Subject: Battery curtain robot for existing tracks

Hello,

We sell home products under our own brand and have them made under contract. Tenants keep asking us for curtains that open by themselves without drilling or wiring. Please design a rechargeable robot that hangs from an existing curtain track and drives one curtain half along it. Centre-opening curtains will get two. We expect to sell 100,000 a year.

It must move a curtain of up to 8 kg, which drags 10 N on free-running runners. It should cover 2 m in 30 seconds, and last six months on a charge with one opening and one closing a day. It should stop within 20 mm of the ends the owner has set, and stop by itself if the curtain is held.

Our customers' tracks are level, often dusty, and have joints. The underside is flat and at least 10 mm wide. The eyes of the runners lie 16 to 25 mm below it. The curtain's own edge hook, of wire up to 3 mm, must attach to the robot.

There is little room between curtain and window. Please stay within 125 mm below the track, 60 mm front to back and 90 mm along the track, and under 320 g. It is used in dry rooms.

The owner fits it by hand, without tools and without taking the track down. It is worked from a phone up to 10 m away, by a button, or by daylight, and charges through USB-C. The battery must be accepted for air freight (UN 38.3).

Later we want versions for curtain rods that share the drive. Our contract maker must be able to try the complete works before the case is closed, and to open returned units.

Regards,
Product manager, home range

The designer's answer:

Positions: x runs from front to back with 0 at the case joint, y along the track, z up from the base.

**What the wheel must pull**

1. **Drag.** The curtain drags 10 N on 78.5 N of weight, a ratio of 0.127. The two runners that hold the robot drag too. I allow them 42 N of load, so 5.3 N. With 0.5 N for bearings and tread, the total is 15.8 N.

**Holding on to a track that can't be drilled**

2. **A wheel pressed up against the underside.** A cord along the track needs fixings at its ends. A wheel loaded only by the robot's 2.7 N of weight can't pull 10 N. So two hooks hang in runners, 56 mm apart, and springs pull the body up until the wheel presses on the track.

3. **Springs, not a rigid setting.** A rigid setting loses its pressure at joints and with wear. There are four springs of 0.55 mm wire, 3.95 mm mean diameter and 10.1 coils: 79,300 × 0.55⁴ / (8 × 3.95³ × 10.1) = 1.46 N/mm each. Fitted 1.2 mm short, with 5 to 6 mm of further lift, they pull with 36 to 42 N, the most that I allow the runners. Less the weight, the wheel gets 33.4 to 39.2 N. Play of about 0.15 mm at the pawl can take 0.9 N of this, which leaves 32.5 N at the weakest tooth.

4. **Hook slides.** With the slide up, the hook bears 9.3 mm below the wheel's top. An eye at 25 mm, with 6 mm of spring lift, needs 25 − 9.3 + 6 = 21.7 mm of travel; the slide has 25 mm. The thumb pushes a knob down and a pawl clicks over steel teeth, every 2 mm for the first 10 mm and every 1 mm below. An eye at 16 mm already needs 16 − 9.3 + 5 = 11.7 mm, so only the fine teeth bear the springs' load. There, teeth 2 mm apart would double the spread of the springs' pull to 12 N, and at the weakest one the wheel would slip at 16 N, before the current stop trips. The pawl is 0.3 mm thick and the teeth's ramps lean by 45 degrees, so it reaches 0.48 mm under each tooth; a 0.6 mm pawl would reach only 0.18 mm. Pressing the knob in frees it. A screw adjuster would need many turns at each hook.
   - The 2 mm hook wire sees 21 N × 4 mm / 0.785 mm³ = about 107 MPa, little for spring-temper stainless.
   - Each of the pawl's two tips bears 10.5 N. With only 1 mm of its width at work, it sees 10.5 N × 0.8 mm / 0.015 mm³ = 560 MPa, which full-hard 301 bears, as it yields at about 965 MPa.
   - The hook turns in a lock nut to meet its runner.

**Fitting the drive into 125 × 60 mm**

5. **The motor goes inside the wheel.** The wheel is 27.7 mm long, so a 10 mm flat may lie about 7 mm off the middle either way. A gearmotor of 27.9 mm behind it, a 3 mm bearing and two 1.8 mm walls make 62 mm, over the limit. A 20 mm gearmotor below the wheel makes the robot 130 mm high. Inside, it adds no height, and its can stands only 3.8 mm out of the wheel's back.

6. **Torque.** 15.8 N × 13.5 mm = 0.213 N·m. The gearmotor gives 1.05 A × 1.95 mN·m/A × 150 × 0.72 = 0.22 N·m at 1.15 A, or 16.3 N. Its gears are rated for 0.25 N·m, and 0.5 at peak; the driver's 2 A limit gives 0.4.

7. **The gearbox carries no wheel load.** A zinc hub runs in a 6 × 10 × 3 bearing in the front shell. The drum's open end runs on a 17 × 23 × 4 bearing on the wheel support. Two pegs 14.4 mm apart take the gearbox's torque: 0.4 / 0.0144 = 28 N each, or 9 MPa of shear on 2 mm of PA6-GF30.

8. **Battery.** Forty seconds a day at 1.15 A is 12.8 mAh, and an estimated 0.18 mA of standby adds 4.3 mAh. Six months take 3.1 Ah. One 2,000 mAh cell falls short, so the pack has two in parallel. They lie side by side along the track. Placed front to back, they bring the depth to 19.4 + 37 + 2 + 1.8 = 60.2 mm, just over the limit.

**One drive, and sides that come off**

9. **Clip-on modules.** All that is particular to tracks sits in two side modules, so a rod version keeps the centre body. One module is used twice, turned by 180 degrees. Its shells and slide are symmetrical front to back, so one set of tools serves both sides. Four lugs carry it and two sprung catches hold it. An 8 degree wedge on each catch draws it up to within about 0.05 mm. The lugs lie 26.9 mm above and 30 mm below the catches, so a module can't go on upside down.

10. **Curtain loops.** Each module has two loops, 6.6 mm wide inside. At 10 N, a 1.3 × 1.9 mm ring section sees 10 × 3.95 / π / 0.535 = about 24 MPa. With the curtain held it is 12.9 N and 30 MPa, against about 50 MPa at yield; the ring's weld line is to be pull-tested.

**Knowing where the curtain is**

11. **Count at the wheel.** Four magnets in its face pass two Hall switches: 84.8 mm / 16 = 5.3 mm a count, with direction. A run ends at its count, at a timeout, or at 1.25 A (17.9 N). With 32.5 N on the wheel, this trips down to a friction of 0.55; 1.35 A (19.5 N) would need 0.6. The motor's thermal cut-out backs this up.

**Making, at 100,000 a year**

- Shells, knob and button cap: moulded PC-ABS. Side slides form the centre shells' windows, so these walls are flat.
- Battery box, guard plate and drum: moulded ABS, with draft; the box's long posts are cored.
- Carriage, spring cover and release buttons: moulded acetal, which slides dry.
- Pull rod and wheel support: moulded PA6-GF30, for stiffness under steady load.
- Sensor ring, lens and light pipe: moulded PC; ring and lens are gated on their hidden flanges.
- Hub: die-cast zinc. The drum is moulded round its hexagon flange, and a TPE tread onto the drum.
- Rack: stamped DC01, blackened, as it shows through the knob's slot. Pawl: stamped full-hard 301 strip. Hook: bent 301 wire.
- Springs: coiled. Foam pads: die-cut. Board: two-layer FR4.
- Bought: gearmotor, bearings, battery pack, magnets, USB-C socket, switch, light sensor, Bluetooth controller and other electronics, plugs, lock nuts and 2 mm thread-forming screws.

**Assembly and service**

1. Screw the board and guard plate to the battery box.
2. Press the rear bearing onto the wheel support, and the motor into it. Slide this unit into the finished wheel, with epoxy on shaft and bearing.
3. Screw the drive to the box. Lead the two motor wires through the support's clip to a plug at the board's side. Add the battery; its three wires end in a plug at the board's foot. No wire moves or enters a module.
4. Try the works in the open.
5. Fit the front bearing, ring, lens, light pipe, cap and its spring in the front shell. Lay in the works, with epoxy between hub and front bearing, close the rear shell and drive four screws.
6. Load each carriage from behind with knob, pawl, springs and rod. Snap on its cover and slide on the rack. Lay the release buttons with their springs, and then this slide, on the inner shell, and screw the module shut.
7. Click both modules on. For service, pinch them off, undo four screws and free the snaps. The battery then lies open; to reach the board, the front bearing must be pulled out of its seat with the works.

**Check against the brief**

- 8 kg curtain: not yet shown for free-running runners, 16.3 N against 15.8 N. At 1.15 A the margin is only 3 %, on estimated gear losses and drag. Measure both, and fit a stronger gearmotor if it falls short; on stiff gliders the curtain must be lighter.
- Dusty track and joints: to be tested. At an assumed friction of 0.6 and the weakest tooth, 32.5 N of pressure grips with 19.5 N, against 14.5 N needed. A tooth set at 6 mm of lift leaves the rods at their stops, so they can't yield to a raised joint; they need more float, and something that ends the setting before it is used up.
- 2 m in 30 s: met, 20 s at 3.7 V and about 26 s at 3.2 V.
- Six months: 3.1 of 4.0 Ah on paper; standby to be tested, and self-discharge and ageing to be added from the pack's data.
- Stop within 20 mm: to be tested. Counts are 5.3 mm, but slip adds error from run to run; a way to find an end again must be worked out.
- Stop when held: not certain at every tooth. At the assumed friction of 0.6 the weakest one grips with 32.5 × 0.6 = 19.5 N, and the current stop trips at 17.9 N. It is to be tested on clean and dusty tracks with joints: below a friction of 0.55, or 0.58 with springs 5 % too soft, the wheel slips and turns on to its count. If it does, a roller that senses the robot's own travel must be added.
- Runner eyes at 16 to 25 mm, 10 mm flat: met.
- Curtain hook of 3 mm: met, about 3.5 mm is free between loop and shell.
- Size: met, 110 × 50 × 77.4 mm over wheel, knobs and loops.
- Mass: 280 g by estimate, to be weighed.
- Fitting by hand: met; no step needs a tool.
- Phone at 10 m, daylight control, UN 38.3: to be tested.
- USB-C, button, dry rooms, shared drive, trial in the open: met.
- Reopening: met as far as the battery. For the board, the front bearing's seat must let go before the press fits behind the wheel; work out both forces, and ease the seat if need be.
- Open weak spots: pressure varies by 6 N with the tooth that is set. Springs 5 % too stiff load the runners with 44 N, over my 42 N, which adds 0.3 N of drag and leaves the motor 0.2 N to spare. The springs need a closer load tolerance, and the buyer must say what the runners bear. There are no seals (IP20), so dust can enter round the wheel; if a dust run shows harm, the window needs a lip. The bearing seats on hub and drum rely on epoxy to take up their scatter, so both bonds must be proved under load.

design.py (build123d, millimetres) builds the pieces and their assembly, and ends with product, the parts list, where each made piece names the folder of its shop programs. Its other words: bodies: what moves as one, the first standing still; joins: how the copies of a body hold; joints: a tree, each at 0 in the pose drawn; stops: copies that meet at the end of a range; followers: pushed along until they touch; springs: their two ends; cables: drawn only; order: each copy with the way it comes from, and how far; show: about six seconds of the product at work; stands: false if it is held, hung or bolted down; mounted: what a wall, door or bench holds; carries: the load of its use; yearly: how many are made in a year; spec: the ratings, loads, sizes and flows of such a product; aside: pushed off its place meanwhile; drives: what moves each axis; tools: tool points with their payload. Part 1 of 2:

FILE: design.py
"""Curtain robot, hook version for tracks.

x runs from the front face (-x) to the back, y along the track, z up. The side module is drawn at -y and used twice;
its sizes along y are distances out from the robot's middle.
"""

from functools import cache
from math import cos, radians, sin, sqrt, tan

from build123d import *


# ---------------------------------------------------------------- skin
MID = 53.5  # height of the body's middle
SEAM = 21.6  # the centre body's side
SEAM_GAP = 0.15
WALL = 1.8
DRAFT = 0.6
# Rows of the skin: y, half depth, height above and below the middle, and how far the flat front and the flat top run
CENTRE_ROWS = [
    (0, 25.0, 53.5, 53.5, 0.82, 0.60),
    (8, 24.7, 53.3, 53.3, 0.82, 0.59),
    (15, 23.9, 52.3, 52.3, 0.81, 0.56),
    (SEAM, 22.6, 50.0, 50.0, 0.79, 0.52),
]
RIM = SEAM + SEAM_GAP  # the module's inner face
FACE = 35.2  # its outer face
MODULE_ROWS = [
    (RIM, 22.6, 49.9, 49.9, 0.79, 0.52),
    (25.0, 22.3, 49.4, 49.5, 0.76, 0.52),
    (28.0, 21.8, 48.4, 48.8, 0.72, 0.52),
    (30.7, 20.9, 46.8, 47.7, 0.68, 0.51),
    (32.8, 19.6, 44.4, 46.2, 0.65, 0.50),
    (34.2, 18.0, 41.4, 44.3, 0.62, 0.49),
    (34.95, 16.1, 38.0, 42.1, 0.60, 0.48),
    (FACE, 14.0, 34.3, 39.7, 0.58, 0.47),
]

# ---------------------------------------------------------------- front face
FRONT = -CENTRE_ROWS[0][1]
SENSOR_Z, SENSOR_D, LENS_D = 74, 9.2, 5
LENS_RECESS_D = 7.6  # in the back of the ring, for the lens's flange and the stub of its gate
BUTTON_Z, BUTTON_D = 58, 8
LAMP_Z, LAMP_D = 49.5, 2.2
RESET_Z, RESET_D = 38, 2.6
USB_Z = 22
USB_SHELL = (8.94, 3.26)  # USB Type-C receptacle
USB_MOUTH = (8.34, 2.56)  # USB Type-C receptacle
USB_HEIGHT = 7.5
PAD_X = -22.6  # flat seats inside the front wall

# ---------------------------------------------------------------- centre shells; a hairline joint parts them at x = 0
SIDE_WALL = 2.0
SIDE_IN = SEAM - SIDE_WALL
LIP, LIP_HEIGHT, LIP_SPAN = 0.95, 1.5, (12, 95)  # step joint of the side walls
SNAP_ZS, SNAP_WIDTH, SNAP_LENGTH, SNAP_CATCH, SNAP_BARB = (38, 68), 6, 9.5, 7, 0.55
CASE_SCREWS = [(y * side, z) for y, z in ((16.1, 88.5), (9, 6.8)) for side in (1, -1)]
CASE_SEAT = 1.4
BOSS_D, PILOT_D, SCREW_HOLE_D = 4.2, 1.6, 2.3  # for 2 mm thread-forming screws
RIB = 1.1

# ---------------------------------------------------------------- drive wheel
WHEEL_Z, WHEEL_D = 96.5, 27
WHEEL_FRONT, WHEEL_BACK, TREAD_EDGES = -14.5, 13.2, (1.2, 0.6)
WINDOW_D, WINDOW_FRONT, WINDOW_BACK, WINDOW_FLANK = 28, -15.5, 14.9, 55
DRUM_D, DRUM_BORE, DRUM_WEB, DRUM_NOSE_D = 25, 21.1, (-13.6, -11.4), 15.6
MAGNET_D, MAGNET_PROUD, MAGNET_R, MAGNET_ANGLE = 2.5, 0.6, 10.4, 18
MAGNETS, MAGNET_LENGTH = 4, 3
KEY_D, KEY_R, KEY_DEPTH = 2, 9.6, 1.3  # holes between the magnets, which key the tread to the drum
HUB_D, HUB_AF, HUB_TIP, HUB_FLANGE, HUB_BACK = 7.6, 11, -18.8, (-13.65, -12.25), -11.3
SHAFT_D, SHAFT_FLATS, SHAFT_END = 4, 3, -18.7
GLUE_PLAY = 0.02  # a side
# Ball bearings: bore, outside diameter, width
BEARING, BEARING_X = (6, 10, 3), -18.9  # MR106ZZ
REAR_BEARING = (17, 23, 4)  # 6703ZZ
BEARING_BACK, REAR_BEARING_X = BEARING_X + BEARING[2], WHEEL_BACK - REAR_BEARING[2]
GEARBOX_D, GEARBOX_FRONT, GEARBOX_BACK = 20, -10.9, -1.6
GEARBOX_HOLES, GEARBOX_HOLE_D, GEARBOX_HOLE_DEPTH = [(0, 7.2), (0, -7.2)], 2, 2.5  # in its back
MOTOR_D, MOTOR_FLATS, MOTOR_BACK = 15.4, 12, 17  # 030 motor
TERMINAL_Y, TERMINAL_DROP = 2.4, 3.6
SUPPORT_FLANGE, SUPPORT_SEAT, POST_END = (13.5, 14.7), 15.5, 14.1
MOTOR_FREE, MOTOR_PRESS = (0.16, 0.05), 0.02  # a side: the can's room at the gearbox and under the rear bearing, and its press fit in the flange
SUPPORT_SCREWS = [(10.6 * side, 83.6) for side in (1, -1)]
DOWELS, DOWEL_D, DOWEL_END = [(10.7 * side, 0) for side in (1, -1)], 2.4, 18.3  # from the support into the rear shell
CLIP_Y, CLIP_ZS = -14.8, (82, 83.15)
# The 8 kg curtain drags 10 N; the two runners that carry preload and weight (42 N) drag 5.3 N at the same ratio; bearings and tread take 0.5 N: 15.8 N, or 0.213 N m.
# The motor has 0.9 ohm, 1.95 mN m an ampere and 0.1 A running free, behind 0.42 ohm of pack, fuse, driver and shunt; its gears are 150:1 at 72 %.
# On 3.7 V it gives 0.22 N m at 1.15 A and 71 rpm, which is 16.3 N at 0.10 m/s, and 0.4 N m at the driver's limit of 2 A.
DRAG, WHEEL_RPM, WHEEL_TORQUE, STALL_TORQUE = 15.8, 71, 0.22, 0.4

# ---------------------------------------------------------------- battery and board
PACK_X, PACK_Z = 3.9, 12.2
PACK_THICK, PACK_WIDE, PACK_LONG = 19, 37, 68  # two 18650 cells
PACK_BACK = PACK_X + PACK_THICK / 2
FOAM, FOAM_CORNER, FOAM_SQUEEZE, FOAM_ZS, FOAM_RIB_Y = (14, 12, 3), 1.5, 1, (27, 62), 4
BOX_FRONT, BOX_BACK, BOX_HALF, BOX_WALL = -7, -5.7, 19.2, 1.2
BOX_SLOT = 0.4  # the lower ears' extra room along z
SADDLE_ZS, POST_CORE = (22, 46, 70), (2.2, 12.3)
BOARD_FRONT, BOARD_THICK, BOARD_HALF, BOARD_SPAN, BOARD_CORNER, BOARD_BEVEL = -16.8, 1.2, 16, (10.7, 89.3), 2, 7
BOARD_BACK = BOARD_FRONT + BOARD_THICK
BOARD_SCREWS = [(y * side, z) for y, z in ((12, 71), (12, 30)) for side in (1, -1)]
BOARD_HOLE_D = 2.2
GUARD_FRONT, GUARD_BACK, GUARD_HALF, GUARD_SPAN = -20.8, -19.6, 15.4, (26.5, 80)
GUARD_SEAT = BOARD_FRONT - 1.2
SWITCH_BODY, SWITCH_HEIGHT, SWITCH_TRAVEL = 1.5, 2.5, 0.25
BUTTON_GAP, BUTTON_HOLLOW = 0.3, -23.6  # the cap's way to the switch, and the seat of its spring
BUTTON_TRAVEL = BUTTON_GAP + SWITCH_TRAVEL
PLUG_PITCH, SOCKET_HEIGHT, SOCKET_LENGTH, SOCKET_PINS, SOCKET_DEPTH, PLUG_END = 2, 4.8, 7.6, 1.35, 4.3, 9.6  # JST PH, side entry
MOTOR_PINS, BATTERY_PINS = (-6.95, 63.5), (0, 17)  # the sockets open at the board's side and at its foot
PLUG_X = BOARD_BACK + SOCKET_HEIGHT / 2
DRIVER_Y, DRIVER_Z = -9.8, 55
LEAD_D = 1.1

# ---------------------------------------------------------------- module shells
PLATE = 23.2  # the inner shell's face toward the hook
FACE_IN = FACE - WALL
POCKET_HALF, POCKET_Z, POCKET_CORNER, FLARE_Z, FLARE_R, POCKET_DRAFT = 11, 79, 2, 85.5, 22.4, 2
POCKET_BEVEL = 0.5
POCKET_WALL = 1.6
RECESS_ZS, RECESS_SPAN, RECESS_DEPTH, SLIT = (91.2, 96.8), (25, 27), 0.7, 0.8
EAR_X, EAR_Y, EAR_Z, EAR_THICK, EAR_D, EAR_HOLE_D = 16.1, 34.1, 86.6, 1.9, 9.2, 6.6
SLOT_WIDTH, SLOT_SPAN = 6.2, (28, 65)
NOTCH_Y, NOTCH_HEIGHT, NOTCH_CORNER = 27.7, 15, 1.6  # for the release buttons
PORT_X, PORT_Z, PORT_HEIGHT = (5.6, 11), 80.4, 3.8  # the openings behind the hook
LUG_X, LUG_SIZE, LUG_WALL, LUG_REACH = 13.7, (5, 5.8), 1, 4.4
LUG_ZS = (PORT_Z, 23.5)  # unevenly about the catches, so that a module can't go on upside down
MODULE_SCREWS = [(x * side, z) for x, z in ((16.2, 73), (6.5, 13.8)) for side in (1, -1)]
MODULE_SEAT, MODULE_BOSS, MODULE_SPIGOT = 23.7, 24.9, 0.8
GUIDE_X, GUIDE_HEIGHT = (12.65, 13.65), 2.6  # ribs beside the rack

# ---------------------------------------------------------------- hook slide
TRAVEL = 25
FLOAT, KNOB_TRAVEL = 6, 1.6
HOOK_Y, HOOK_WIRE = 28, 2
HOOK_TURNS = (20, -12)  # each hook is turned in its lock nut to meet its runner
HOOK_Z, HOOK_SHANK, HOOK_THREAD = 66.4, 25.6, 4
NECK_ANGLE, NECK_R, NECK_LENGTH, CURL_ANGLE, CURL_R, TIP_LENGTH = 38, 2.5, 2.2, 203, 4, 1.5
ROD_D, ROD_TOP = 6, 82.7
HEAD_SPAN, NUT_TOP = (65.7, 71.2), 69.6
NUT_AF, NUT_HEIGHT, HOOK_PITCH = 4, 2.8, 0.4  # lock nut DIN 985 M2
ROD_BACK, LEG_FRONT, ROD_FRONT, LEG_X = 25.1, 27, 31.7, (4.45, 9.15)
FOOT_SPAN = (57.8, 59.6)
SPRING_X, SPRING_Y, SPIGOT_D, SPIGOT_LENGTH = 6.85, 29.4, 2.9, 8
FLOOR_Z, FLOOR_HALF = 78.5, 7.7
CARRIAGE_HALF, CARRIAGE_BOTTOM, CARRIAGE_WALL, SHOULDER_Z = 11.7, 52.5, 1.3, 74.6
CARRIAGE_BACK, COVER_FRONT, CARRIAGE_FLOOR, CARRIAGE_FRONT = 23.9, 24.9, 31.9, 33.1
SHOULDER_TOP, SHOULDER_RAMP = 77.2, (2.5, 1.5)  # the ramp's run and rise
COVER_HALF = CARRIAGE_HALF - CARRIAGE_WALL - 0.12
COVER_SNAP_Z, COVER_SNAP_WIDTH, COVER_CATCH, COVER_PAD = 61, 4, 29.8, 25.7
COVER_ARM, COVER_ARM_LENGTH = (1, 0.4), 6.6  # the snap arms' thickness at root and tip, and their length
KNOB_Z, KNOB_SIZE, KNOB_CORNER, KNOB_EDGE, KNOB_FACE = 59.1, (5.8, 10.4), 2, 1.6, 38.7
KNOB_BACK, KNOB_WALL, KNOB_SPRING_Z = COVER_PAD + KNOB_TRAVEL, 1.15, 61.2
TAB_X, TAB_Z, TAB_THICK, TAB_LENGTH = 3.9, 61, 1.2, 2.4  # on the knob's sides
PAWL_SHEET, PAWL_Z, PAWL_HALF, PAWL_TIP, PAWL_SEAT, PAWL_FRONT = 0.3, 56.6, 12.75, (27.5, 29.7), 29.6, 31.6
PAWL_IDLE, PAWL_SLIT = 0.3, 0.8  # the knob's way until it meets the pawl, and the slits that the pawl lies in
PAWL_TRAVEL = KNOB_TRAVEL - PAWL_IDLE
RACK_SHEET, RACK_BEND, RACK_HALF, RACK_EDGE, RACK_SPAN = 0.5, 0.5, 12.4, 33.15, (18.5, 74)
RACK_PITCH, TOOTH_LAND, RAMP_ANGLE = 1, 0.2, 45
COARSE_TRAVEL = 10  # no runner needs the slide this high, so every second tooth is left out
TOOTH_ROOT = PAWL_TIP[1] + (PAWL_SHEET + 0.02) * tan(radians(RAMP_ANGLE))
PEG_X, PEG_Z, PEG_D, PEG_HOLE_D = 6, 22.5, 3, 3.3

# ---------------------------------------------------------------- release buttons
RELEASE_GAP, RELEASE_FACE, RELEASE_CAP = 0.2, (22.75, 22.0), 20.6
GRIP_RIBS = [(23.2, 12), (24.7, 8), (26.2, 4.4)]  # y, length
RELEASE_TRAVEL, RAIL_X, RAIL_Y, RAIL_Z = 1.5, (14.05, 20.2), (23.25, 24.85), (5.6, 8.9)
WING_FRONT, WING_Z, WING_LIFT = 15.3, 10.4, 1.9
CATCH_X, CATCH_WIDTH, CATCH_Y, CATCH_TIP = (16.4, 18.1), 7, 19.36, 16.4
BARB_X, BARB_RAMP, BARB_WEDGE = 19.3, 20, 8
LATCH_SEAT, LATCH_SPRING_Y = (13.1, 14.2), 25.2

# Coil springs: wire, outside diameter, active coils, free length, fitted length
PRELOAD_SPRING = (0.55, 4.5, 10.1, 16.2, SHOULDER_Z - FOOT_SPAN[1])
KNOB_SPRING = (0.4, 3, 12, 16.3, KNOB_FACE - KNOB_WALL - COVER_PAD)
PAWL_SPRING = (0.25, 2.5, 5, 6.7, PAWL_SEAT - COVER_FRONT)
LATCH_SPRING = (0.35, 3, 6, 8.2, RELEASE_CAP - LATCH_SEAT[1])
BUTTON_SPRING = (0.3, 4.8, 3, 5, GUARD_FRONT - BUTTON_HOLLOW)

SIDES = (1, -1)
BASE, SUNK = (Align.CENTER, Align.CENTER, Align.MIN), (Align.CENTER, Align.CENTER, Align.MAX)


# ================================================================ planes and outlines
def across(x):
    """The plane at x, facing the back; a sketch on it has y and z."""
    return Plane.YZ.offset(x)


def out(y):
    """The plane y out from the middle, facing away from it; a sketch on it has x and z."""
    return Plane.XZ.offset(y)


def level(z):
    return Plane.XY.offset(z)


def span(us, vs, radius=0, mode=Mode.ADD):
    """A rectangle between two pairs of coordinates, in the open sketch."""
    with Locations((sum(us) / 2, sum(vs) / 2)):
        size = abs(us[1] - us[0]), abs(vs[1] - vs[0])
        RectangleRounded(*size, radius, mode=mode) if radius else Rectangle(*size, mode=mode)


def about(middle, size):
    return middle - size / 2, middle + size / 2


def hand(side, values):
    return [side * v for v in values]


def polygon(points, mode=Mode.ADD):
    """A polygon through the points, in the open sketch, whichever way round they run."""
    twice_area = sum(a[0] * b[1] - a[1] * b[0] for a, b in zip(points, points[1:] + points[:1]))
    Polygon(*(points if twice_area > 0 else points[::-1]), align=None, mode=mode)


def cored_hole(mouth_d, depth):
    """A hole with draft, at the open part's locations."""
    Cone(mouth_d / 2 - depth * tan(radians(DRAFT)), mouth_d / 2, depth, align=SUNK, mode=Mode.SUBTRACT)


def pilot_hole(depth):
    """For a thread-forming screw, with a lead-in."""
    cored_hole(PILOT_D + 0.1, depth)
    Cone(PILOT_D / 2, 1.1, 0.5, align=SUNK, mode=Mode.SUBTRACT)


def symmetric(points):
    return points + [(-u, v) for u, v in reversed(points)]


# ================================================================ the skin
def half_outline(depth, up, down, front, top, lean=0):
    """Control points of the skin's outline from its crown round to its foot, as x and z."""
    upper = [(0, up), (top * depth, up - lean * top * depth), (depth, up - lean * depth), (depth, front * up)]
    lower = [(0, down), (top * depth, down - lean * top * depth), (depth, down - lean * depth), (depth, front * down)]
    return [(x, MID + z) for x, z in upper] + [(x, MID - z) for x, z in reversed(lower)]


def quartic(points):
    joints = [k for k in range(1, (len(points) - 2) // 3) for _ in range(3)]
    return Edge.make_bspline(points, [0] * 5 + joints + [joints[-1] + 1] * 5, 4)


@cache
def centre_body(inset=0.0):
    """The rear half of the centre body; with an inset, the room in it, which reaches 1 past the joint."""
    past, sections = 1 if inset else 0, []
    for y, depth, up, down, front, top in [(-y, *rest) for y, *rest in CENTRE_ROWS[:0:-1]] + CENTRE_ROWS:
        points = [(x - past, y, z) for x, z in half_outline(depth - inset + past, up - inset, down - inset, front, top, tan(radians(1)))]
        sections.append(Wire([quartic(points), Edge.make_line(points[-1], points[0])]))
    return Solid.make_loft(sections)


def module_section(y, *sizes):
    half = half_outline(*sizes)
    return Wire([quartic([(x, -y, z) for x, z in half[:-1] + [(-x, z) for x, z in half[-2::-1]]])])


@cache
def module_body(inset=0.0):
    """The side module as one solid; with an inset, the room in it, which reaches 1 past the rim."""
    sections = []
    for k, (y, depth, up, down, front, top) in enumerate(MODULE_ROWS):
        turned = radians(90 * k / (len(MODULE_ROWS) - 1))
        sideways = inset * cos(turned)
        y -= inset * sin(turned) + (1 if inset and not k else 0)
        sections.append(module_section(y, depth - sideways, up - sideways, down - sideways, front, top))
    return Solid.make_loft(sections)


def pocket_outline(y, grow=0.0):
    """The hook's pocket, seen along the track: a U whose arms flare."""
    half, floor, radius, rise = POCKET_HALF + grow, POCKET_Z - grow, FLARE_R - grow, 18
    with BuildSketch(out(y)) as outline:
        with BuildLine():
            Line((0, floor), (half - POCKET_CORNER - grow, floor))
            JernArc((half - POCKET_CORNER - grow, floor), (1, 0), POCKET_CORNER + grow, 90)
            wall = Line((half, POCKET_Z + POCKET_CORNER), (half, FLARE_Z))
            flare = TangentArc(wall @ 1, (half + radius - sqrt(radius**2 - rise**2), FLARE_Z + rise), tangent=(0, 1))
            Polyline(flare @ 1, flare @ 1 + (0, 5), (0, FLARE_Z + rise + 5), (0, floor))
        make_face()
        mirror(about=Plane.YZ)
    return outline.sketch


@cache
def pocket(grow=0.0, start=RIM - 2):
    """The pocket, which widens toward the outer face."""
    return Solid.make_loft([pocket_outline(y, grow + (y - PLATE) * tan(radians(POCKET_DRAFT))).wire() for y in (start, FACE + 2)])


def flare_x(z):
    return POCKET_HALF + FLARE_R - sqrt(FLARE_R**2 - (z - FLARE_Z) ** 2)


# ================================================================ centre body
def centre_room():
    """The room in a rear half between its side walls."""
    with BuildPart() as room:
        with BuildSketch(across(-1)):
            span(about(0, 2 * SIDE_IN), (-5, 115))
        extrude(amount=30, taper=DRAFT)
        add(centre_body(WALL), mode=Mode.INTERSECT)
    return room.part


def side_windows(way):
    """What the modules' lugs and catches pass through, in the half toward way."""
    edge, half = CATCH_X[1] + 0.1, CATCH_WIDTH / 2 + 0.3
    with BuildPart() as windows:
        for side in SIDES:
            with BuildSketch(out(side * (SEAM + 1))):
                inner, outer = about(LUG_X, LUG_SIZE[0] + 0.3)
                for z, start in zip(LUG_ZS, (PORT_X[0] - 0.4, inner)):
                    span(hand(way, (start, outer)), about(z, LUG_SIZE[1] + 0.3), 0.6)
            extrude(amount=-side * (SIDE_WALL + 1.6))
            # the catch's window, with a lead-in as steep as its barb
            with BuildSketch(level(MID)):
                back, knee, inside = CATCH_X[0] - RELEASE_TRAVEL - 0.3, SEAM - 1.5, SIDE_IN - 0.6
                corners = [(back, inside), (edge, inside), (edge, knee), (edge + (SEAM + 1 - knee) * tan(radians(BARB_RAMP)), SEAM + 1), (back, SEAM + 1)]
                polygon([(way * x, -side * y) for x, y in corners])
            extrude(amount=half, both=True)
    return windows.part


def snap_windows():
    """What the front shell's barbs catch in."""
    with BuildPart() as windows:
        for side in SIDES:
            with BuildSketch(out(side * (SEAM + 1))):
                for z in SNAP_ZS:
                    span((SNAP_CATCH - 0.2, SNAP_LENGTH + 0.2), about(z, SNAP_WIDTH + 0.3))
            extrude(amount=-side * (SIDE_WALL + 1.6))
    return windows.part


def wheel_window(end):
    """The opening that the wheel stands out of, from the joint to its end. Its flanks are flat where they pass the skin, for the mould to shut on."""
    way, r, flank = 1 if end > 0 else -1, WINDOW_D / 2 + 0.1, radians(WINDOW_FLANK)
    with BuildPart() as window:
        with BuildSketch(across(-way * 0.5)):
            with BuildLine():
                foot, crown = (r * sin(flank), WHEEL_Z + r * cos(flank)), (r * tan(flank / 2), WHEEL_Z + r)
                Polyline(symmetric([foot, crown]))
                ThreePointArc(foot, (0, WHEEL_Z - r), (-foot[0], foot[1]))
            make_face()
        extrude(amount=end + way * 0.5, taper=DRAFT)
    return window.part


def motor_outline(grow=0.0):
    """The motor's can, round with two flats, in the open sketch."""
    Circle(MOTOR_D / 2 + grow)
    Rectangle(2 * MOTOR_D, MOTOR_FLATS + 2 * grow, mode=Mode.INTERSECT)


def make_front_shell():
    with BuildPart() as room:
        add(mirror(centre_room(), Plane.YZ, mode=Mode.PRIVATE))
        # screw bosses, tied to the nearest wall
        with BuildSketch(across(FRONT)):
            with Locations(*CASE_SCREWS):
                Circle(BOSS_D / 2 + 0.19)
        extrude(amount=BOX_FRONT - FRONT, taper=DRAFT, mode=Mode.SUBTRACT)
        with BuildSketch(across(FRONT)):
            for y, z in CASE_SCREWS:
                span((y, y * 1.3), about(z, RIB + 0.3)) if z > MID else span(about(y, RIB + 0.3), (0, z))
        extrude(amount=BOX_FRONT - 2 - FRONT, taper=DRAFT, mode=Mode.SUBTRACT)
        # bearing boss
        with BuildSketch(across(FRONT)):
            with Locations((0, WHEEL_Z)):
                Circle(BEARING[1] / 2 + 1.3)
                Circle(BEARING[1] / 2 - 0.5, mode=Mode.SUBTRACT)
        extrude(amount=BEARING_BACK + 0.2 - FRONT, taper=1, mode=Mode.SUBTRACT)
        # seats for the flanges of ring, cap and light pipe
        with BuildSketch(across(FRONT)):
            for z, d in ((SENSOR_Z, SENSOR_D), (BUTTON_Z, BUTTON_D), (LAMP_Z, LAMP_D)):
                with Locations((0, z)):
                    Circle(d / 2 + 1.2)
        extrude(amount=PAD_X - FRONT, mode=Mode.SUBTRACT)
    with BuildPart() as shell:
        add(mirror(centre_body(), Plane.YZ, mode=Mode.PRIVATE))
        add(room.part, mode=Mode.SUBTRACT)
        add(wheel_window(WINDOW_FRONT), mode=Mode.SUBTRACT)
        add(side_windows(-1), mode=Mode.SUBTRACT)
        # lips and snap tabs on the side walls
        for side in SIDES:
            with BuildSketch(across(0)):
                span(hand(side, (SIDE_IN, SIDE_IN + LIP)), LIP_SPAN)
            extrude(amount=LIP_HEIGHT)
            for z in SNAP_ZS:
                with BuildSketch(level(z)):
                    inner, outer = side * SIDE_IN, side * (SIDE_IN + LIP)
                    barb = outer + side * SNAP_BARB
                    polygon([(0, inner), (LIP_HEIGHT, inner), (SNAP_LENGTH, inner + side * 0.06), (SNAP_LENGTH, outer - side * 0.1),
                             (SNAP_CATCH + 0.6, barb), (SNAP_CATCH, barb), (SNAP_CATCH, outer), (0, outer)])
                extrude(amount=SNAP_WIDTH / 2, both=True)
        # pilot holes
        for y, z in CASE_SCREWS:
            with Locations(across(BOX_FRONT) * Pos(y, z)):
                pilot_hole(13.6 if z > MID else 11)
        # bearing seat, with a relief behind the inner ring
        with BuildSketch(level(WHEEL_Z)):
            mouth, seat = BEARING_BACK + 0.2, BEARING[1] / 2 - 0.03
            polygon([(BEARING_X - 0.3, 0), (BEARING_X - 0.3, seat - 1), (BEARING_X, seat - 0.7), (BEARING_X, seat), (mouth - 0.4, seat), (mouth, seat + 0.3), (mouth, 0)])
        revolve(axis=Axis((0, 0, WHEEL_Z), (1, 0, 0)), mode=Mode.SUBTRACT)
        # holes in the front, with eased rims
        for z, d in ((SENSOR_Z, SENSOR_D + 0.2), (BUTTON_Z, BUTTON_D + 0.3), (LAMP_Z, LAMP_D + 0.2), (RESET_Z, RESET_D)):
            with BuildSketch(level(z)):
                polygon([(FRONT - 0.5, 0), (FRONT - 0.5, d / 2 + 0.7), (FRONT + 0.45, d / 2), (PAD_X + 0.5, d / 2), (PAD_X + 0.5, 0)])
            revolve(axis=Axis((0, 0, z), (1, 0, 0)), mode=Mode.SUBTRACT)
        for x, grow in ((FRONT - 0.3, 1.9), (FRONT + 0.9, 0.6), (PAD_X + 1, 0.6)):
            with BuildSketch(across(x)):
                with Locations((0, USB_Z)):
                    SlotOverall(USB_SHELL[0] + grow, USB_SHELL[1] + grow)
        loft(ruled=True, mode=Mode.SUBTRACT)
    return shell.part


def make_rear_shell():
    dowels, mouth = [(y, WHEEL_Z + z) for y, z in DOWELS], WINDOW_BACK + 0.1
    with BuildPart() as room:
        add(centre_room())
        # screw wells, joined to the nearest wall
        for y, z in CASE_SCREWS:
            with BuildSketch(across(-FRONT)):
                with Locations((y * 1.2, z) if z > MID else (y, z - 3.22)):
                    SlotOverall(7.4 + 6.44, 7.4, rotation=0 if z > MID else 90)
            extrude(amount=FRONT - 2, taper=DRAFT, mode=Mode.SUBTRACT)
        # ribs that press the battery's pads
        with BuildSketch(across(-FRONT)):
            for side in SIDES:
                span(about(side * FOAM_RIB_Y, RIB + 0.1), (FOAM_ZS[0] - 8, FOAM_ZS[1] + 8))
        extrude(amount=PACK_BACK + FOAM[2] - FOAM_SQUEEZE + FRONT, taper=DRAFT, mode=Mode.SUBTRACT)
        # bosses for the wheel support's dowels
        with BuildSketch(across(-FRONT)):
            with Locations(*dowels):
                Circle(DOWEL_D / 2 + 1.3)
        extrude(amount=mouth + FRONT, taper=DRAFT, mode=Mode.SUBTRACT)
    with BuildPart() as shell:
        add(centre_body())
        add(room.part, mode=Mode.SUBTRACT)
        add(wheel_window(WINDOW_BACK), mode=Mode.SUBTRACT)
        add(side_windows(1), mode=Mode.SUBTRACT)
        with Locations(*[across(mouth) * Pos(y, z) * Rot(180, 0, 0) for y, z in dowels]):
            cored_hole(DOWEL_D + 0.1, DOWEL_END + 0.5 - mouth)
            Cone(DOWEL_D / 2, DOWEL_D / 2 + 0.45, 0.45, align=SUNK, mode=Mode.SUBTRACT)
        # room for the motor's end
        with BuildSketch(across(SUPPORT_FLANGE[0])):
            with Locations((0, WHEEL_Z)):
                motor_outline(0.35)
        extrude(amount=MOTOR_BACK + 0.35 - SUPPORT_FLANGE[0], taper=1, mode=Mode.SUBTRACT)
        # rebates for the lips and tabs, and the tabs' windows
        for side in SIDES:
            with BuildSketch(across(-0.5)):
                span(hand(side, (SIDE_IN - 1, SIDE_IN + LIP + 0.12)), (LIP_SPAN[0] - 0.2, LIP_SPAN[1] + 0.2))
            extrude(amount=LIP_HEIGHT + 0.7, mode=Mode.SUBTRACT)
            with BuildSketch(across(-0.5)):
                for z in SNAP_ZS:
                    span(hand(side, (SIDE_IN - 1, SIDE_IN + LIP + 0.16)), about(z, SNAP_WIDTH + 0.6))
            extrude(amount=SNAP_LENGTH + 0.9, taper=DRAFT, mode=Mode.SUBTRACT)
        add(snap_windows(), mode=Mode.SUBTRACT)
        # screw wells
        with BuildSketch(across(-FRONT)):
            with Locations(*CASE_SCREWS):
                Circle(2.4)
        extrude(amount=CASE_SEAT + FRONT, taper=DRAFT, mode=Mode.SUBTRACT)
        with BuildSketch(across(0)):
            with Locations(*CASE_SCREWS):
                Circle(SCREW_HOLE_D / 2)
        extrude(amount=CASE_SEAT, mode=Mode.SUBTRACT)
    return shell.part


def ear_outlines(d):
    """Round about the upper case screws and oblong about the lower ones, in the open sketch."""
    with Locations(*CASE_SCREWS[:2]):
        Circle(d / 2)
    with Locations(*CASE_SCREWS[2:]):
        SlotCenterToCenter(BOX_SLOT, d, rotation=90)


def make_battery_box():
    floor, roof = PACK_Z - 0.1 - BOX_WALL, PACK_Z + PACK_LONG + 0.6
    with BuildPart() as box:
        # plate, cut away round the wheel and for fingers at the motor's plug
        with BuildSketch(across(BOX_FRONT)):
            span(about(0, 2 * BOX_HALF), (floor - 0.2, CASE_SCREWS[0][1] - 1), 1)
            for y, z in CASE_SCREWS[2:]:
                span(about(y, 4.6), (z, MID))
            with Locations((0, WHEEL_Z)):
                Circle(WINDOW_D / 2 + 0.2, mode=Mode.SUBTRACT)
            span((-BOX_HALF - 2, -12.5), (MOTOR_PINS[1] - 5, MOTOR_PINS[1] + 4), 1.5, mode=Mode.SUBTRACT)
        extrude(amount=BOX_BACK - BOX_FRONT)
        # end walls and saddles; the top saddle lets the motor's leads by
        with BuildSketch(across(BOX_BACK)):
            span((-16, 16), (floor - 0.15, floor + BOX_WALL + 0.1))
            span([y for y, _ in SUPPORT_SCREWS], (roof - 0.15, roof + BOX_WALL + 0.1))
        extrude(amount=15, taper=DRAFT)
        for z in SADDLE_ZS:
            with BuildPart() as saddle:
                with BuildSketch(across(BOX_BACK)):
                    span((CLIP_Y - 1.5 if z > MOTOR_PINS[1] else 0.1 - BOX_HALF, BOX_HALF - 0.1), about(z, BOX_WALL))
                extrude(amount=5.5, taper=DRAFT)
                with BuildSketch(level(z)):
                    with Locations((PACK_X, 0)):
                        SlotOverall(PACK_WIDE + 0.4, PACK_THICK + 0.4, rotation=90)
                extrude(amount=2, both=True, mode=Mode.SUBTRACT)
        # posts for the wheel support, cored from the front
        with BuildSketch(across(BOX_BACK)):
            with Locations(*SUPPORT_SCREWS):
                Circle(BOSS_D / 2 + 0.2)
        extrude(amount=POST_END - BOX_BACK, taper=DRAFT)
        with Locations(*[across(POST_END) * Pos(y, z) for y, z in SUPPORT_SCREWS]):
            pilot_hole(7.6)
        with Locations(*[across(BOX_FRONT) * Pos(y, z) * Rot(180, 0, 0) for y, z in SUPPORT_SCREWS]):
            cored_hole(*POST_CORE)
        # ears, which the case screws clamp between the shells; the upper two set the box's height, and the lower two are slotted
        with BuildSketch(across(BOX_BACK)):
            ear_outlines(6.3)
        extrude(amount=BOX_FRONT - 1.4 - BOX_BACK)
        with BuildSketch(across(BOX_BACK)):
            with Locations(*CASE_SCREWS):
                Circle(2.4)
        extrude(amount=-BOX_BACK, taper=1)
        with BuildSketch(across(BOX_FRONT)):
            ear_outlines(BOSS_D + 0.2)
        extrude(amount=-1.4, mode=Mode.SUBTRACT)
        for y, z in CASE_SCREWS:
            with Locations(across(0) * Pos(y, z)):
                cored_hole(SCREW_HOLE_D + 0.15 + (0 if z > MID else BOX_SLOT / 2), -BOX_FRONT)
        # bosses for the board
        with BuildSketch(across(BOX_FRONT)):
            with Locations(*BOARD_SCREWS):
                Circle(BOSS_D / 2 + 0.15)
        extrude(amount=BOARD_BACK - BOX_FRONT, taper=1)
        with Locations(*[across(BOARD_BACK) * Pos(y, z) * Rot(180, 0, 0) for y, z in BOARD_SCREWS]):
            pilot_hole(BOX_FRONT - BOARD_BACK)
    return box.part


def make_guard_plate():
    with BuildPart() as guard:
        with BuildSketch(across(GUARD_FRONT)):
            span(about(0, 2 * GUARD_HALF), GUARD_SPAN, 3)
        extrude(amount=GUARD_BACK - GUARD_FRONT)
        # feet on the board, and a collar that keeps the lamp's light from the sensor
        with BuildSketch(across(GUARD_BACK)):
            with Locations(*BOARD_SCREWS):
                Circle(3.15)
        extrude(amount=BOARD_FRONT - GUARD_BACK, taper=2)
        with BuildSketch(across(GUARD_BACK)):
            with Locations((0, LAMP_Z)):
                Circle(2.4)
        extrude(amount=1.7, taper=2)
        with Locations(*[across(GUARD_FRONT) * Pos(y, z) * Rot(180, 0, 0) for y, z in BOARD_SCREWS]):
            CounterBoreHole(SCREW_HOLE_D / 2, 2.1, GUARD_SEAT - GUARD_FRONT, 6)
        with BuildSketch(across(GUARD_FRONT)):
            for z, d in ((SENSOR_Z, 4.4), (BUTTON_Z, 3.2), (LAMP_Z, 2.8), (RESET_Z, 3)):
                with Locations((0, z)):
                    Circle(d / 2)
        extrude(amount=4, mode=Mode.SUBTRACT)
    return guard.part


def make_main_board():
    """Its x runs to the right as seen from the front, and its y is the height in the robot."""
    with BuildPart() as board:
        with BuildSketch() as outline:
            span(about(0, 2 * BOARD_HALF), BOARD_SPAN)
            chamfer(outline.vertices().group_by(Axis.Y)[-1], BOARD_BEVEL)
            fillet(outline.vertices(), BOARD_CORNER)
            with Locations(*BOARD_SCREWS):
                Circle(BOARD_HOLE_D / 2, mode=Mode.SUBTRACT)
        extrude(amount=BOARD_THICK)
    return board.part


def make_foam_pad():
    with BuildPart() as pad:
        with BuildSketch():
            RectangleRounded(*FOAM[:2], FOAM_CORNER)
        extrude(amount=FOAM[2])
    return pad.part


def turned(profile):
    """A round piece about z, from its radii and heights."""
    with BuildPart() as piece:
        with BuildSketch(Plane.XZ):
            polygon(profile)
        revolve(axis=Axis.Z)
    return piece.part


# The four pieces in the front face have z outward, from the seat inside the wall
FLANGE = GUARD_FRONT - PAD_X  # what lies between that seat and the guard plate
PROUD = PAD_X - FRONT  # from that seat to the front face


def make_sensor_ring():
    r, lens = SENSOR_D / 2, LENS_D / 2
    return turned([(LENS_RECESS_D / 2, -FLANGE), (r + 0.9, -FLANGE), (r + 0.9, 0), (r, 0), (r, PROUD - 0.55), (r - 0.2, PROUD - 0.35),
                   (lens + 0.15, PROUD - 0.35), (lens, PROUD - 0.5), (lens, -0.5), (LENS_RECESS_D / 2, -0.5)])


def make_sensor_lens():
    r = LENS_D / 2 - 0.1
    with BuildPart() as lens:
        with BuildSketch(Plane.XZ):
            with BuildLine():
                Polyline((0, PROUD - 0.25), (0, 0.4), (1.2, 0.4), (1.5, -FLANGE), (r + 0.8, -FLANGE), (r + 0.8, -0.5), (r, -0.5), (r, PROUD - 0.7))
                TangentArc((0, PROUD - 0.25), (r, PROUD - 0.7), tangent=(1, 0))
            make_face()
        revolve(axis=Axis.Z)
    return lens.part


def make_light_pipe():
    r = LAMP_D / 2
    return turned([(0, -FLANGE - 2.7), (r - 0.2, -FLANGE - 2.7), (r, -FLANGE - 2.4), (r, -FLANGE), (r + 0.8, -FLANGE), (r + 0.8, 0), (r, 0),
                   (r, PROUD - 0.5), (r - 0.15, PROUD - 0.35), (0, PROUD - 0.35)])


def make_button_cap():
    r, tip, hollow = BUTTON_D / 2, PAD_X - (BOARD_FRONT - SWITCH_HEIGHT - BUTTON_GAP), PAD_X - BUTTON_HOLLOW
    with BuildPart() as cap:
        add(turned([(0, tip), (1.1, tip), (1.2, hollow), (r - 1.3, hollow), (r - 1.2, -0.9), (r + 1, -0.9), (r + 1, 0), (r, 0), (r, PROUD - 0.05), (0, PROUD - 0.05)]))
        fillet(cap.edges().filter_by(GeomType.CIRCLE).sort_by(Axis.Z)[-1], 0.4)
    return cap.part


# ================================================================ drive wheel: about the x axis
def shaft_outline(grow=0.0):
    """The gearmotor's 4 mm shaft with two flats, in the open sketch."""
    Circle(SHAFT_D / 2 + grow)
    Rectangle(2 * SHAFT_D, SHAFT_FLATS + 2 * grow, mode=Mode.INTERSECT)


def hub_core():
    """The hub before its bore: a journal, a shoulder that bears on the bearing's inner ring only, and a sleeve with a hexagon flange that the drum is moulded round."""
    journal = BEARING[0] / 2 - 0.02
    with BuildPart() as core:
        with BuildSketch():
            polygon([(HUB_TIP, 0), (HUB_TIP, journal - 0.25), (HUB_TIP + 0.5, journal), (BEARING_BACK, journal), (BEARING_BACK, journal + 0.5),
                     (HUB_FLANGE[0], HUB_D / 2), (HUB_BACK, HUB_D / 2), (HUB_BACK, 0)])
        revolve(axis=Axis.X)
        with BuildSketch(across(HUB_FLANGE[0])) as flange:
            RegularPolygon(HUB_AF / 2, 6, major_radius=False)
            fillet(flange.vertices(), 0.5)
        extrude(amount=HUB_FLANGE[1] - HUB_FLANGE[0])
    return core.part


def drum_outside():
    """What of the drum the tread is moulded round."""
    front, nose = DRUM_WEB[0], DRUM_NOSE_D / 2
    with BuildPart() as body:
        with BuildSketch():
            lean = (WHEEL_BACK - front) * tan(radians(DRAFT))
            polygon([(WHEEL_FRONT, 0), (WHEEL_FRONT, nose - 0.1), (front, nose), (front, DRUM_D / 2 - lean), (WHEEL_BACK, DRUM_D / 2), (WHEEL_BACK, 0)])
        revolve(axis=Axis.X)
        with BuildSketch(across(front)):
            with PolarLocations(KEY_R, MAGNETS, 90 + 180 / MAGNETS):
                Circle(KEY_D / 2)
        extrude(amount=KEY_DEPTH, mode=Mode.SUBTRACT)
    return body.part


def magnet_holes():
    with BuildPart() as holes:
        with BuildSketch(across(WHEEL_FRONT)):
            with PolarLocations(MAGNET_R, MAGNETS, 90):
                Circle(MAGNET_D / 2 + 0.05)
        extrude(amount=MAGNET_LENGTH - MAGNET_PROUD)
    return holes.part


def drum_room():
    """The room for the gearbox, and the rear bearing's seat with its lead-in."""
    web, bore, seat = DRUM_WEB[1], DRUM_BORE / 2, REAR_BEARING[1] / 2 + GLUE_PLAY
    with BuildPart() as room:
        with BuildSketch():
            lean = (REAR_BEARING_X - web) * tan(radians(DRAFT))
            polygon([(web, 0), (web, bore - lean), (REAR_BEARING_X, bore), (REAR_BEARING_X, seat),
                     (WHEEL_BACK - 0.4, seat + 0.04), (WHEEL_BACK, seat + 0.22), (WHEEL_BACK, 0)])
        revolve(axis=Axis.X)
    return room.part


def make_drum():
    with BuildPart() as drum:
        add(drum_outside())
        add(drum_room(), mode=Mode.SUBTRACT)
        add(hub_core(), mode=Mode.SUBTRACT)
        add(magnet_holes(), mode=Mode.SUBTRACT)
    return drum.part


def make_tread():
    """Moulded onto the drum, to which it bonds; it wraps the drum's front face."""
    with BuildPart() as tread:
        with BuildSketch(across(WHEEL_FRONT)):
            Circle(WHEEL_D / 2)
        extrude(amount=WHEEL_BACK - WHEEL_FRONT)
        for end, radius in zip((0, -1), TREAD_EDGES):
            fillet(tread.edges().filter_by(GeomType.CIRCLE).sort_by(Axis.X)[end], radius)
        add(drum_outside(), mode=Mode.SUBTRACT)
        add(magnet_holes(), mode=Mode.SUBTRACT)
    return tread.part


def make_hub():
    """Its nose runs in the front bearing, so the gearmotor's shaft carries torque only. The bore is cored from both ends."""
    lean = (HUB_BACK - HUB_TIP) / 2 * tan(radians(DRAFT))
    with BuildPart() as hub:
        add(hub_core())
        for x, grow in ((HUB_TIP, lean), ((HUB_TIP + HUB_BACK) / 2, 0), (HUB_BACK, lean)):
            with BuildSketch(across(x)):
                shaft_outline(GLUE_PLAY + grow)
        loft(ruled=True, mode=Mode.SUBTRACT)
        with Locations(across(HUB_BACK)):
            Cone(SHAFT_FLATS / 2, SHAFT_D / 2 + 0.3, 0.8, align=SUNK, mode=Mode.SUBTRACT)
    return hub.part


def motor_seat():
    """The motor's way through the wheel support. Only the flange grips the can, so that the press fit doesn't swell the rear bearing's ring."""
    mouth, free = MOTOR_FREE
    with BuildPart() as seat:
        for x, grow in zip((GEARBOX_BACK, REAR_BEARING_X, WHEEL_BACK, *SUPPORT_FLANGE), (mouth, free, free, -MOTOR_PRESS, -MOTOR_PRESS)):
            with BuildSketch(across(x)):
                motor_outline(grow)
        loft(ruled=True)
    return seat.part


def make_wheel_support():
    """It holds the motor, takes the gearbox's torque on two pegs, and carries the wheel's rear bearing. Two screws fix it to the battery box, and two dowels stand in the rear shell."""
    (front, back), journal, pad = SUPPORT_FLANGE, REAR_BEARING[0] / 2 + 0.02, BOSS_D / 2 + 0.9
    screws, (low, high) = [(y, z - WHEEL_Z) for y, z in SUPPORT_SCREWS], [z - WHEEL_Z for z in CLIP_ZS]
    half, foot = screws[0]
    with BuildPart() as support:
        # flange and foot, with a clip that keeps the motor's leads off the tread and their pull off the tags
        with BuildSketch(across(front)):
            Circle(DRUM_D / 2)
            span(about(0, DRUM_D - 1), (foot, 0))
            span(about(0, 2 * (half + pad)), about(foot, 2 * pad), pad - 0.1)
            span((CLIP_Y - 1.7, 0), (foot - pad, high + 1.25), 0.5)
            with Locations((CLIP_Y, (low + high) / 2)):
                SlotCenterToCenter(high - low, LEAD_D + 0.04, rotation=90, mode=Mode.SUBTRACT)
            span(about(CLIP_Y, LEAD_D - 0.3), (high, high + 2), mode=Mode.SUBTRACT)
        extrude(amount=back - front)
        with BuildSketch(across(back)):
            with Locations(*screws):
                Circle(pad - 0.1)
        extrude(amount=SUPPORT_SEAT - back, taper=2)
        with Locations(*[across(front) * Pos(y, z) * Rot(180, 0, 0) for y, z in screws]):
            Cone(BOSS_D / 2 + 0.03, BOSS_D / 2 + 0.15, POST_END - front, align=SUNK, mode=Mode.SUBTRACT)
            Hole(SCREW_HOLE_D / 2, SUPPORT_SEAT - front)
        with Locations(*[across(back) * Pos(y, z) for y, z in DOWELS]):
            add(turned([(0, 0), (DOWEL_D / 2, 0), (DOWEL_D / 2 - 0.04, DOWEL_END - back - 0.5), (DOWEL_D / 2 - 0.4, DOWEL_END - back), (0, DOWEL_END - back)]))
        # the bearing's journal, with a shoulder for its inner ring
        with BuildSketch():
            polygon([(REAR_BEARING_X, 0), (REAR_BEARING_X, journal - 0.12), (REAR_BEARING_X + 0.4, journal), (WHEEL_BACK, journal),
                     (WHEEL_BACK, journal + 0.8), (front, journal + 0.8), (front, 0)])
        revolve(axis=Axis.X)
        # two arms along the motor's flats, with pegs in the gearbox
        with BuildSketch(across(REAR_BEARING_X)):
            Circle(journal - 0.12)
            Rectangle(8, DRUM_D, mode=Mode.INTERSECT)
        extrude(amount=GEARBOX_BACK - REAR_BEARING_X, taper=DRAFT)
        add(motor_seat(), mode=Mode.SUBTRACT)
        with BuildSketch(across(GEARBOX_BACK)):
            with Locations(*GEARBOX_HOLES):
                Circle(GEARBOX_HOLE_D / 2 - 0.02)
        extrude(amount=0.3 - GEARBOX_HOLE_DEPTH)
        chamfer(support.edges().group_by(Axis.X)[0], 0.3)
    return support.part


def make_gearmotor():
    with BuildPart() as motor:
        with BuildSketch(across(GEARBOX_FRONT)):
            Circle(GEARBOX_D / 2)
        extrude(amount=GEARBOX_BACK - GEARBOX_FRONT)
        with BuildSketch(across(GEARBOX_BACK)):
            motor_outline()
        extrude(amount=MOTOR_BACK - GEARBOX_BACK)
        chamfer(motor.edges().group_by(Axis.X)[0] + motor.edges().group_by(Axis.X)[-1], 0.3)
        with Locations(*[across(GEARBOX_BACK) * Pos(y, z) for y, z in GEARBOX_HOLES]):
            Hole(GEARBOX_HOLE_D / 2, GEARBOX_HOLE_DEPTH)
        with BuildSketch(across(MOTOR_BACK)):
            Circle(2.2)
        extrude(amount=1.3)
        # solder tags
        with BuildSketch(across(MOTOR_BACK)):
            with Locations(*[(side * TERMINAL_Y, -TERMINAL_DROP + 0.2) for side in SIDES]):
                Rectangle(1.5, 0.4)
        extrude(amount=1.9)
        with BuildSketch(across(GEARBOX_FRONT)):
            Circle(SHAFT_D / 2 + 0.02)
        extrude(amount=4, mode=Mode.SUBTRACT)
    return motor.part


def make_gearmotor_shaft():
    with BuildPart() as shaft:
        with BuildSketch(across(GEARBOX_FRONT + 3.95)):
            Circle(SHAFT_D / 2)
        extrude(amount=HUB_BACK - GEARBOX_FRONT - 3.95)
        with BuildSketch(across(HUB_BACK)):
            shaft_outline()
        extrude(amount=SHAFT_END - HUB_BACK)
        chamfer(shaft.edges().group_by(Axis.X)[0], 0.3)
    return shaft.part


def inner_ring(bore, outside, w):
    r, rim = bore / 2, bore / 2 + 0.15 * (outside - bore)
    return turned([(r, 0.15), (r + 0.15, 0), (rim, 0), (rim, w), (r + 0.15, w), (r, w - 0.15)])


def outer_ring(bore, outside, w):
    """With its two shields."""
    r, rim, lip = outside / 2, outside / 2 - 0.15 * (outside - bore), bore / 2 + 0.15 * (outside - bore) + 0.05
    return turned([(lip, 0.3), (rim, 0.3), (rim, 0), (r - 0.15, 0), (r, 0.15), (r, w - 0.15), (r - 0.15, w), (rim, w), (rim, w - 0.3), (lip, w - 0.3)])


def make_bearing_inner():
    return inner_ring(*BEARING)


def make_bearing_outer():
    return outer_ring(*BEARING)


def make_rear_bearing_inner():
    return inner_ring(*REAR_BEARING)


def make_rear_bearing_outer():
    return outer_ring(*REAR_BEARING)


def make_magnet():
    with BuildPart() as magnet:
        Cylinder(MAGNET_D / 2, MAGNET_LENGTH, align=BASE)
        chamfer(magnet.edges().filter_by(GeomType.CIRCLE), 0.2)
    return magnet.part


# ================================================================ side module
def release_notch(side):
    with BuildPart() as notch:
        with BuildSketch(across(side * 18.5)) as outline:
            polygon([(-RIM + 1, MID + way * (NOTCH_HEIGHT / 2 + 0.08)) for way in SIDES] + [(-NOTCH_Y, MID - way * NOTCH_HEIGHT / 2) for way in SIDES])
            fillet(outline.vertices().group_by(Axis.X)[0], NOTCH_CORNER)
        extrude(amount=side * 12)
    return notch.part


def pocket_slits():
    """A slit between each pocket wall and the inner shell."""
    with BuildPart() as slits:
        with BuildSketch(out(PLATE - 0.5)):
            low, high = RECESS_ZS
            for side in SIDES:
                polygon([(side * (flare_x(z) + grow), z) for z, grow in ((low, -0.3), (low, 2.6), (high, 2.6), (high, -0.3))])
        extrude(amount=SLIT + 0.5)
    return slits.part


def pocket_recesses():  # they run out at the top, for the mould's slide
    """A recess in each pocket wall."""
    with BuildPart() as recesses:
        with BuildSketch(out(RECESS_SPAN[0])):
            low, high = RECESS_ZS
            deep = flare_x(high) + 0.1
            for side in SIDES:
                polygon([(side * x, z) for x, z in ((10, low), (flare_x(low) + RECESS_DEPTH, low), (deep, high - 1.6), (deep + 0.05, high + 1), (10, high + 1))])
        extrude(amount=RECESS_SPAN[1] - RECESS_SPAN[0])
    return recesses.part

def under_ears():
    """The plane of the ears' undersides, which rises outward by the draft."""
    return Plane((0, -EAR_Y, EAR_Z), x_dir=(1, 0, 0), z_dir=(0, sin(radians(DRAFT)), cos(radians(DRAFT))))


def make_outer_shell():
    with BuildPart() as pocket_walls:
        add(pocket(POCKET_WALL, PLATE))
        # flats that end the carriage's way up
        with BuildSketch(out(FACE)):
            span(about(0, 2 * CARRIAGE_HALF), (SHOULDER_TOP - 0.1, POCKET_Z + 1))
        extrude(amount=CARRIAGE_BACK - FACE, taper=DRAFT)
        with BuildSketch(out(RIM)):
            span(about(0, 2 * POCKET_HALF - 2), (MID, 115))
        extrude(amount=20, taper=DRAFT, mode=Mode.SUBTRACT)
        add(pocket_slits(), mode=Mode.SUBTRACT)
    with BuildPart() as room:
        add(module_body(WALL))
        add(pocket_walls.part, mode=Mode.SUBTRACT)
        # screw bosses
        with BuildSketch(out(FACE)):
            with Locations(*MODULE_SCREWS):
                Circle(BOSS_D / 2 + 0.05)
        extrude(amount=MODULE_BOSS - FACE, taper=DRAFT, mode=Mode.SUBTRACT)
        # ribs that back the rack's teeth, and ribs that roof the release buttons' rails
        for side in SIDES:
            with BuildSketch(out(FACE)):
                span(hand(side, (RACK_HALF + 0.05, RACK_HALF + 1.55)), (PAWL_Z - TRAVEL - 2, PAWL_Z + 2))
            extrude(amount=TOOTH_ROOT + 0.5 - FACE, taper=4, mode=Mode.SUBTRACT)
            with BuildSketch(out(FACE)):
                for way in SIDES:
                    span(hand(side, (LATCH_SEAT[0], 24)), about(MID + way * (RAIL_Z[1] - 0.7), RIB + 0.1))
            extrude(amount=RAIL_Y[1] + 0.1 - FACE, taper=DRAFT, mode=Mode.SUBTRACT)
    with BuildPart() as shell:
        add(module_body())
        # a bevel round the pocket's mouth
        mouth = (FACE - PLATE) * tan(radians(POCKET_DRAFT))
        loft([pocket_outline(FACE - POCKET_BEVEL - 0.2, mouth - 0.2), pocket_outline(FACE + 0.2, mouth + POCKET_BEVEL + 0.2)], mode=Mode.SUBTRACT)
        # ears
        with BuildPart() as ears:
            with BuildSketch(under_ears()):
                with Locations(*[(side * EAR_X, 0) for side in SIDES]):
                    Circle(EAR_D / 2)
                    Circle(EAR_HOLE_D / 2, mode=Mode.SUBTRACT)
            extrude(amount=EAR_THICK)
            fillet(ears.edges().filter_by(GeomType.CIRCLE).group_by(Axis.Z)[-1], 0.3)
        add(pocket(), mode=Mode.SUBTRACT)
        add(room.part, mode=Mode.SUBTRACT)
        add(pocket_recesses(), mode=Mode.SUBTRACT)
        for side in SIDES:
            add(release_notch(side), mode=Mode.SUBTRACT)
        # the knob's slot, with an eased rim
        for y, grow in ((FACE_IN - 0.5, 0), (FACE - 0.4, 0), (FACE + 0.2, 1)):
            with BuildSketch(out(y)):
                with Locations((0, sum(SLOT_SPAN) / 2)):
                    SlotOverall(SLOT_SPAN[1] - SLOT_SPAN[0] + grow, SLOT_WIDTH + grow, rotation=90)
        loft(ruled=True, mode=Mode.SUBTRACT)
        with Locations(*[out(MODULE_BOSS) * Pos(x, z) * Rot(180, 0, 0) for x, z in MODULE_SCREWS]):
            pilot_hole(7.8)
    return shell.part


def make_inner_shell():
    _, depth, up, down, front, top = MODULE_ROWS[0]
    inset, height = WALL + 0.5, PLATE - RIM
    with BuildPart() as crown:
        extrude(Face(module_section(RIM, depth, up, down, front, top)), amount=height, dir=(0, -1, 0))
        extrude(pocket_outline(RIM - 1, -0.2), amount=height + 2, mode=Mode.INTERSECT)
        chamfer(crown.faces().sort_by(Axis.Y)[0].edges().filter_by(GeomType.BSPLINE), 0.35)
    with BuildPart() as shell:
        extrude(Face(module_section(RIM, depth - inset, up - inset, down - inset, front, top)), amount=height, dir=(0, -1, 0))
        add(crown.part)
        # lugs into the centre body, which carry its weight; a pad at each one's root lies on the side wall
        lugs = [(side * LUG_X, z) for side in SIDES for z in LUG_ZS]
        with BuildSketch(out(RIM)):
            with Locations(*lugs):
                RectangleRounded(*[size + 2 for size in LUG_SIZE], 1.8)
        extrude(amount=-SEAM_GAP)
        with BuildSketch(out(SEAM)):
            with Locations(*lugs):
                RectangleRounded(*LUG_SIZE, 0.8)
        extrude(amount=-LUG_REACH, taper=DRAFT)
        chamfer(shell.edges().group_by(Axis.Y)[-1], 0.4)
        with BuildSketch(out(SEAM - LUG_REACH)):
            with Locations(*lugs):
                Rectangle(*[size - 2 * LUG_WALL for size in LUG_SIZE])
        extrude(amount=LUG_REACH + SEAM_GAP, taper=1, mode=Mode.SUBTRACT)
        with BuildSketch(out(SEAM)):
            for side in SIDES:
                span(hand(side, PORT_X), about(PORT_Z, PORT_HEIGHT))
        extrude(amount=PLATE - SEAM, mode=Mode.SUBTRACT)
        # ribs beside the rack
        with BuildSketch(out(PLATE)):
            for side in SIDES:
                span(hand(side, GUIDE_X), (RACK_SPAN[0] + 2, MID - WING_Z - 0.4))
                span(hand(side, GUIDE_X), (MID + WING_Z + 0.4, RACK_SPAN[1] - 5))
        extrude(amount=GUIDE_HEIGHT)
        # blocks that guide the release buttons and stop their wings, and seats for the latch springs, tall enough to squeeze them while the wings are lifted in
        with BuildSketch(out(PLATE)):
            for side in SIDES:
                for way in SIDES:
                    span(hand(side, (WING_FRONT, WING_FRONT + 3.2)), (MID + way * (RAIL_Z[1] + 0.1), MID + way * (WING_Z + 0.1)))
        extrude(amount=RAIL_Y[1] - RAIL_Y[0])
        with BuildSketch(out(PLATE)):
            for side in SIDES:
                span(hand(side, (LATCH_SEAT[0], LATCH_SEAT[1] + 0.5)), about(MID, LATCH_SPRING[1] + 2.4))
                span(hand(side, (LATCH_SEAT[1], RAIL_X[1])), about(MID, LATCH_SPRING[1] + 0.3), mode=Mode.SUBTRACT)
        extrude(amount=LATCH_SPRING_Y + LATCH_SPRING[1] / 2 + WING_LIFT - PLATE, taper=DRAFT)
        # pegs for the rack
        with BuildSketch(out(PLATE)):
            with Locations(*[(side * PEG_X, PEG_Z) for side in SIDES]):
                Circle(PEG_D / 2)
        extrude(amount=1.6)
        chamfer(shell.edges(Select.LAST).group_by(Axis.Y)[0], 0.3)
        # screw wells, whose rims centre it on the outer shell's bosses
        with BuildSketch(out(PLATE)):
            with Locations(*MODULE_SCREWS):
                Circle(3.2)
        extrude(amount=MODULE_BOSS + MODULE_SPIGOT - PLATE, taper=2)
        with Locations(*[out(MODULE_BOSS + MODULE_SPIGOT) * Pos(x, z) for x, z in MODULE_SCREWS]):
            Cone(BOSS_D / 2 + 0.05, BOSS_D / 2 + 0.2, MODULE_SPIGOT, align=SUNK, mode=Mode.SUBTRACT)
        with Locations(*[out(RIM) * Pos(x, z) * Rot(180, 0, 0) for x, z in MODULE_SCREWS]):
            CounterBoreHole(SCREW_HOLE_D / 2, 2.1, MODULE_SEAT - RIM, 5)
        # room for the release buttons and their catches; its edge ends their way in
        with BuildSketch(out(RIM)):
            for side in SIDES:
                span(hand(side, (RELEASE_CAP - RELEASE_TRAVEL - 0.05, 25)), about(MID, NOTCH_HEIGHT))
                span(hand(side, (CATCH_X[0] - RELEASE_TRAVEL - 0.2, 25)), about(MID, CATCH_WIDTH + 0.5))
        extrude(amount=height, mode=Mode.SUBTRACT)
    return shell.part


def cap_outline():
    """The release button's cap, in the open sketch."""
    with BuildSketch(mode=Mode.PRIVATE) as cap:
        span((RELEASE_GAP - NOTCH_Y, -RIM - RELEASE_GAP), about(0, NOTCH_HEIGHT - 2 * RELEASE_GAP))
        fillet(cap.vertices().group_by(Axis.X)[0], NOTCH_CORNER - RELEASE_GAP)
    add(cap.sketch)
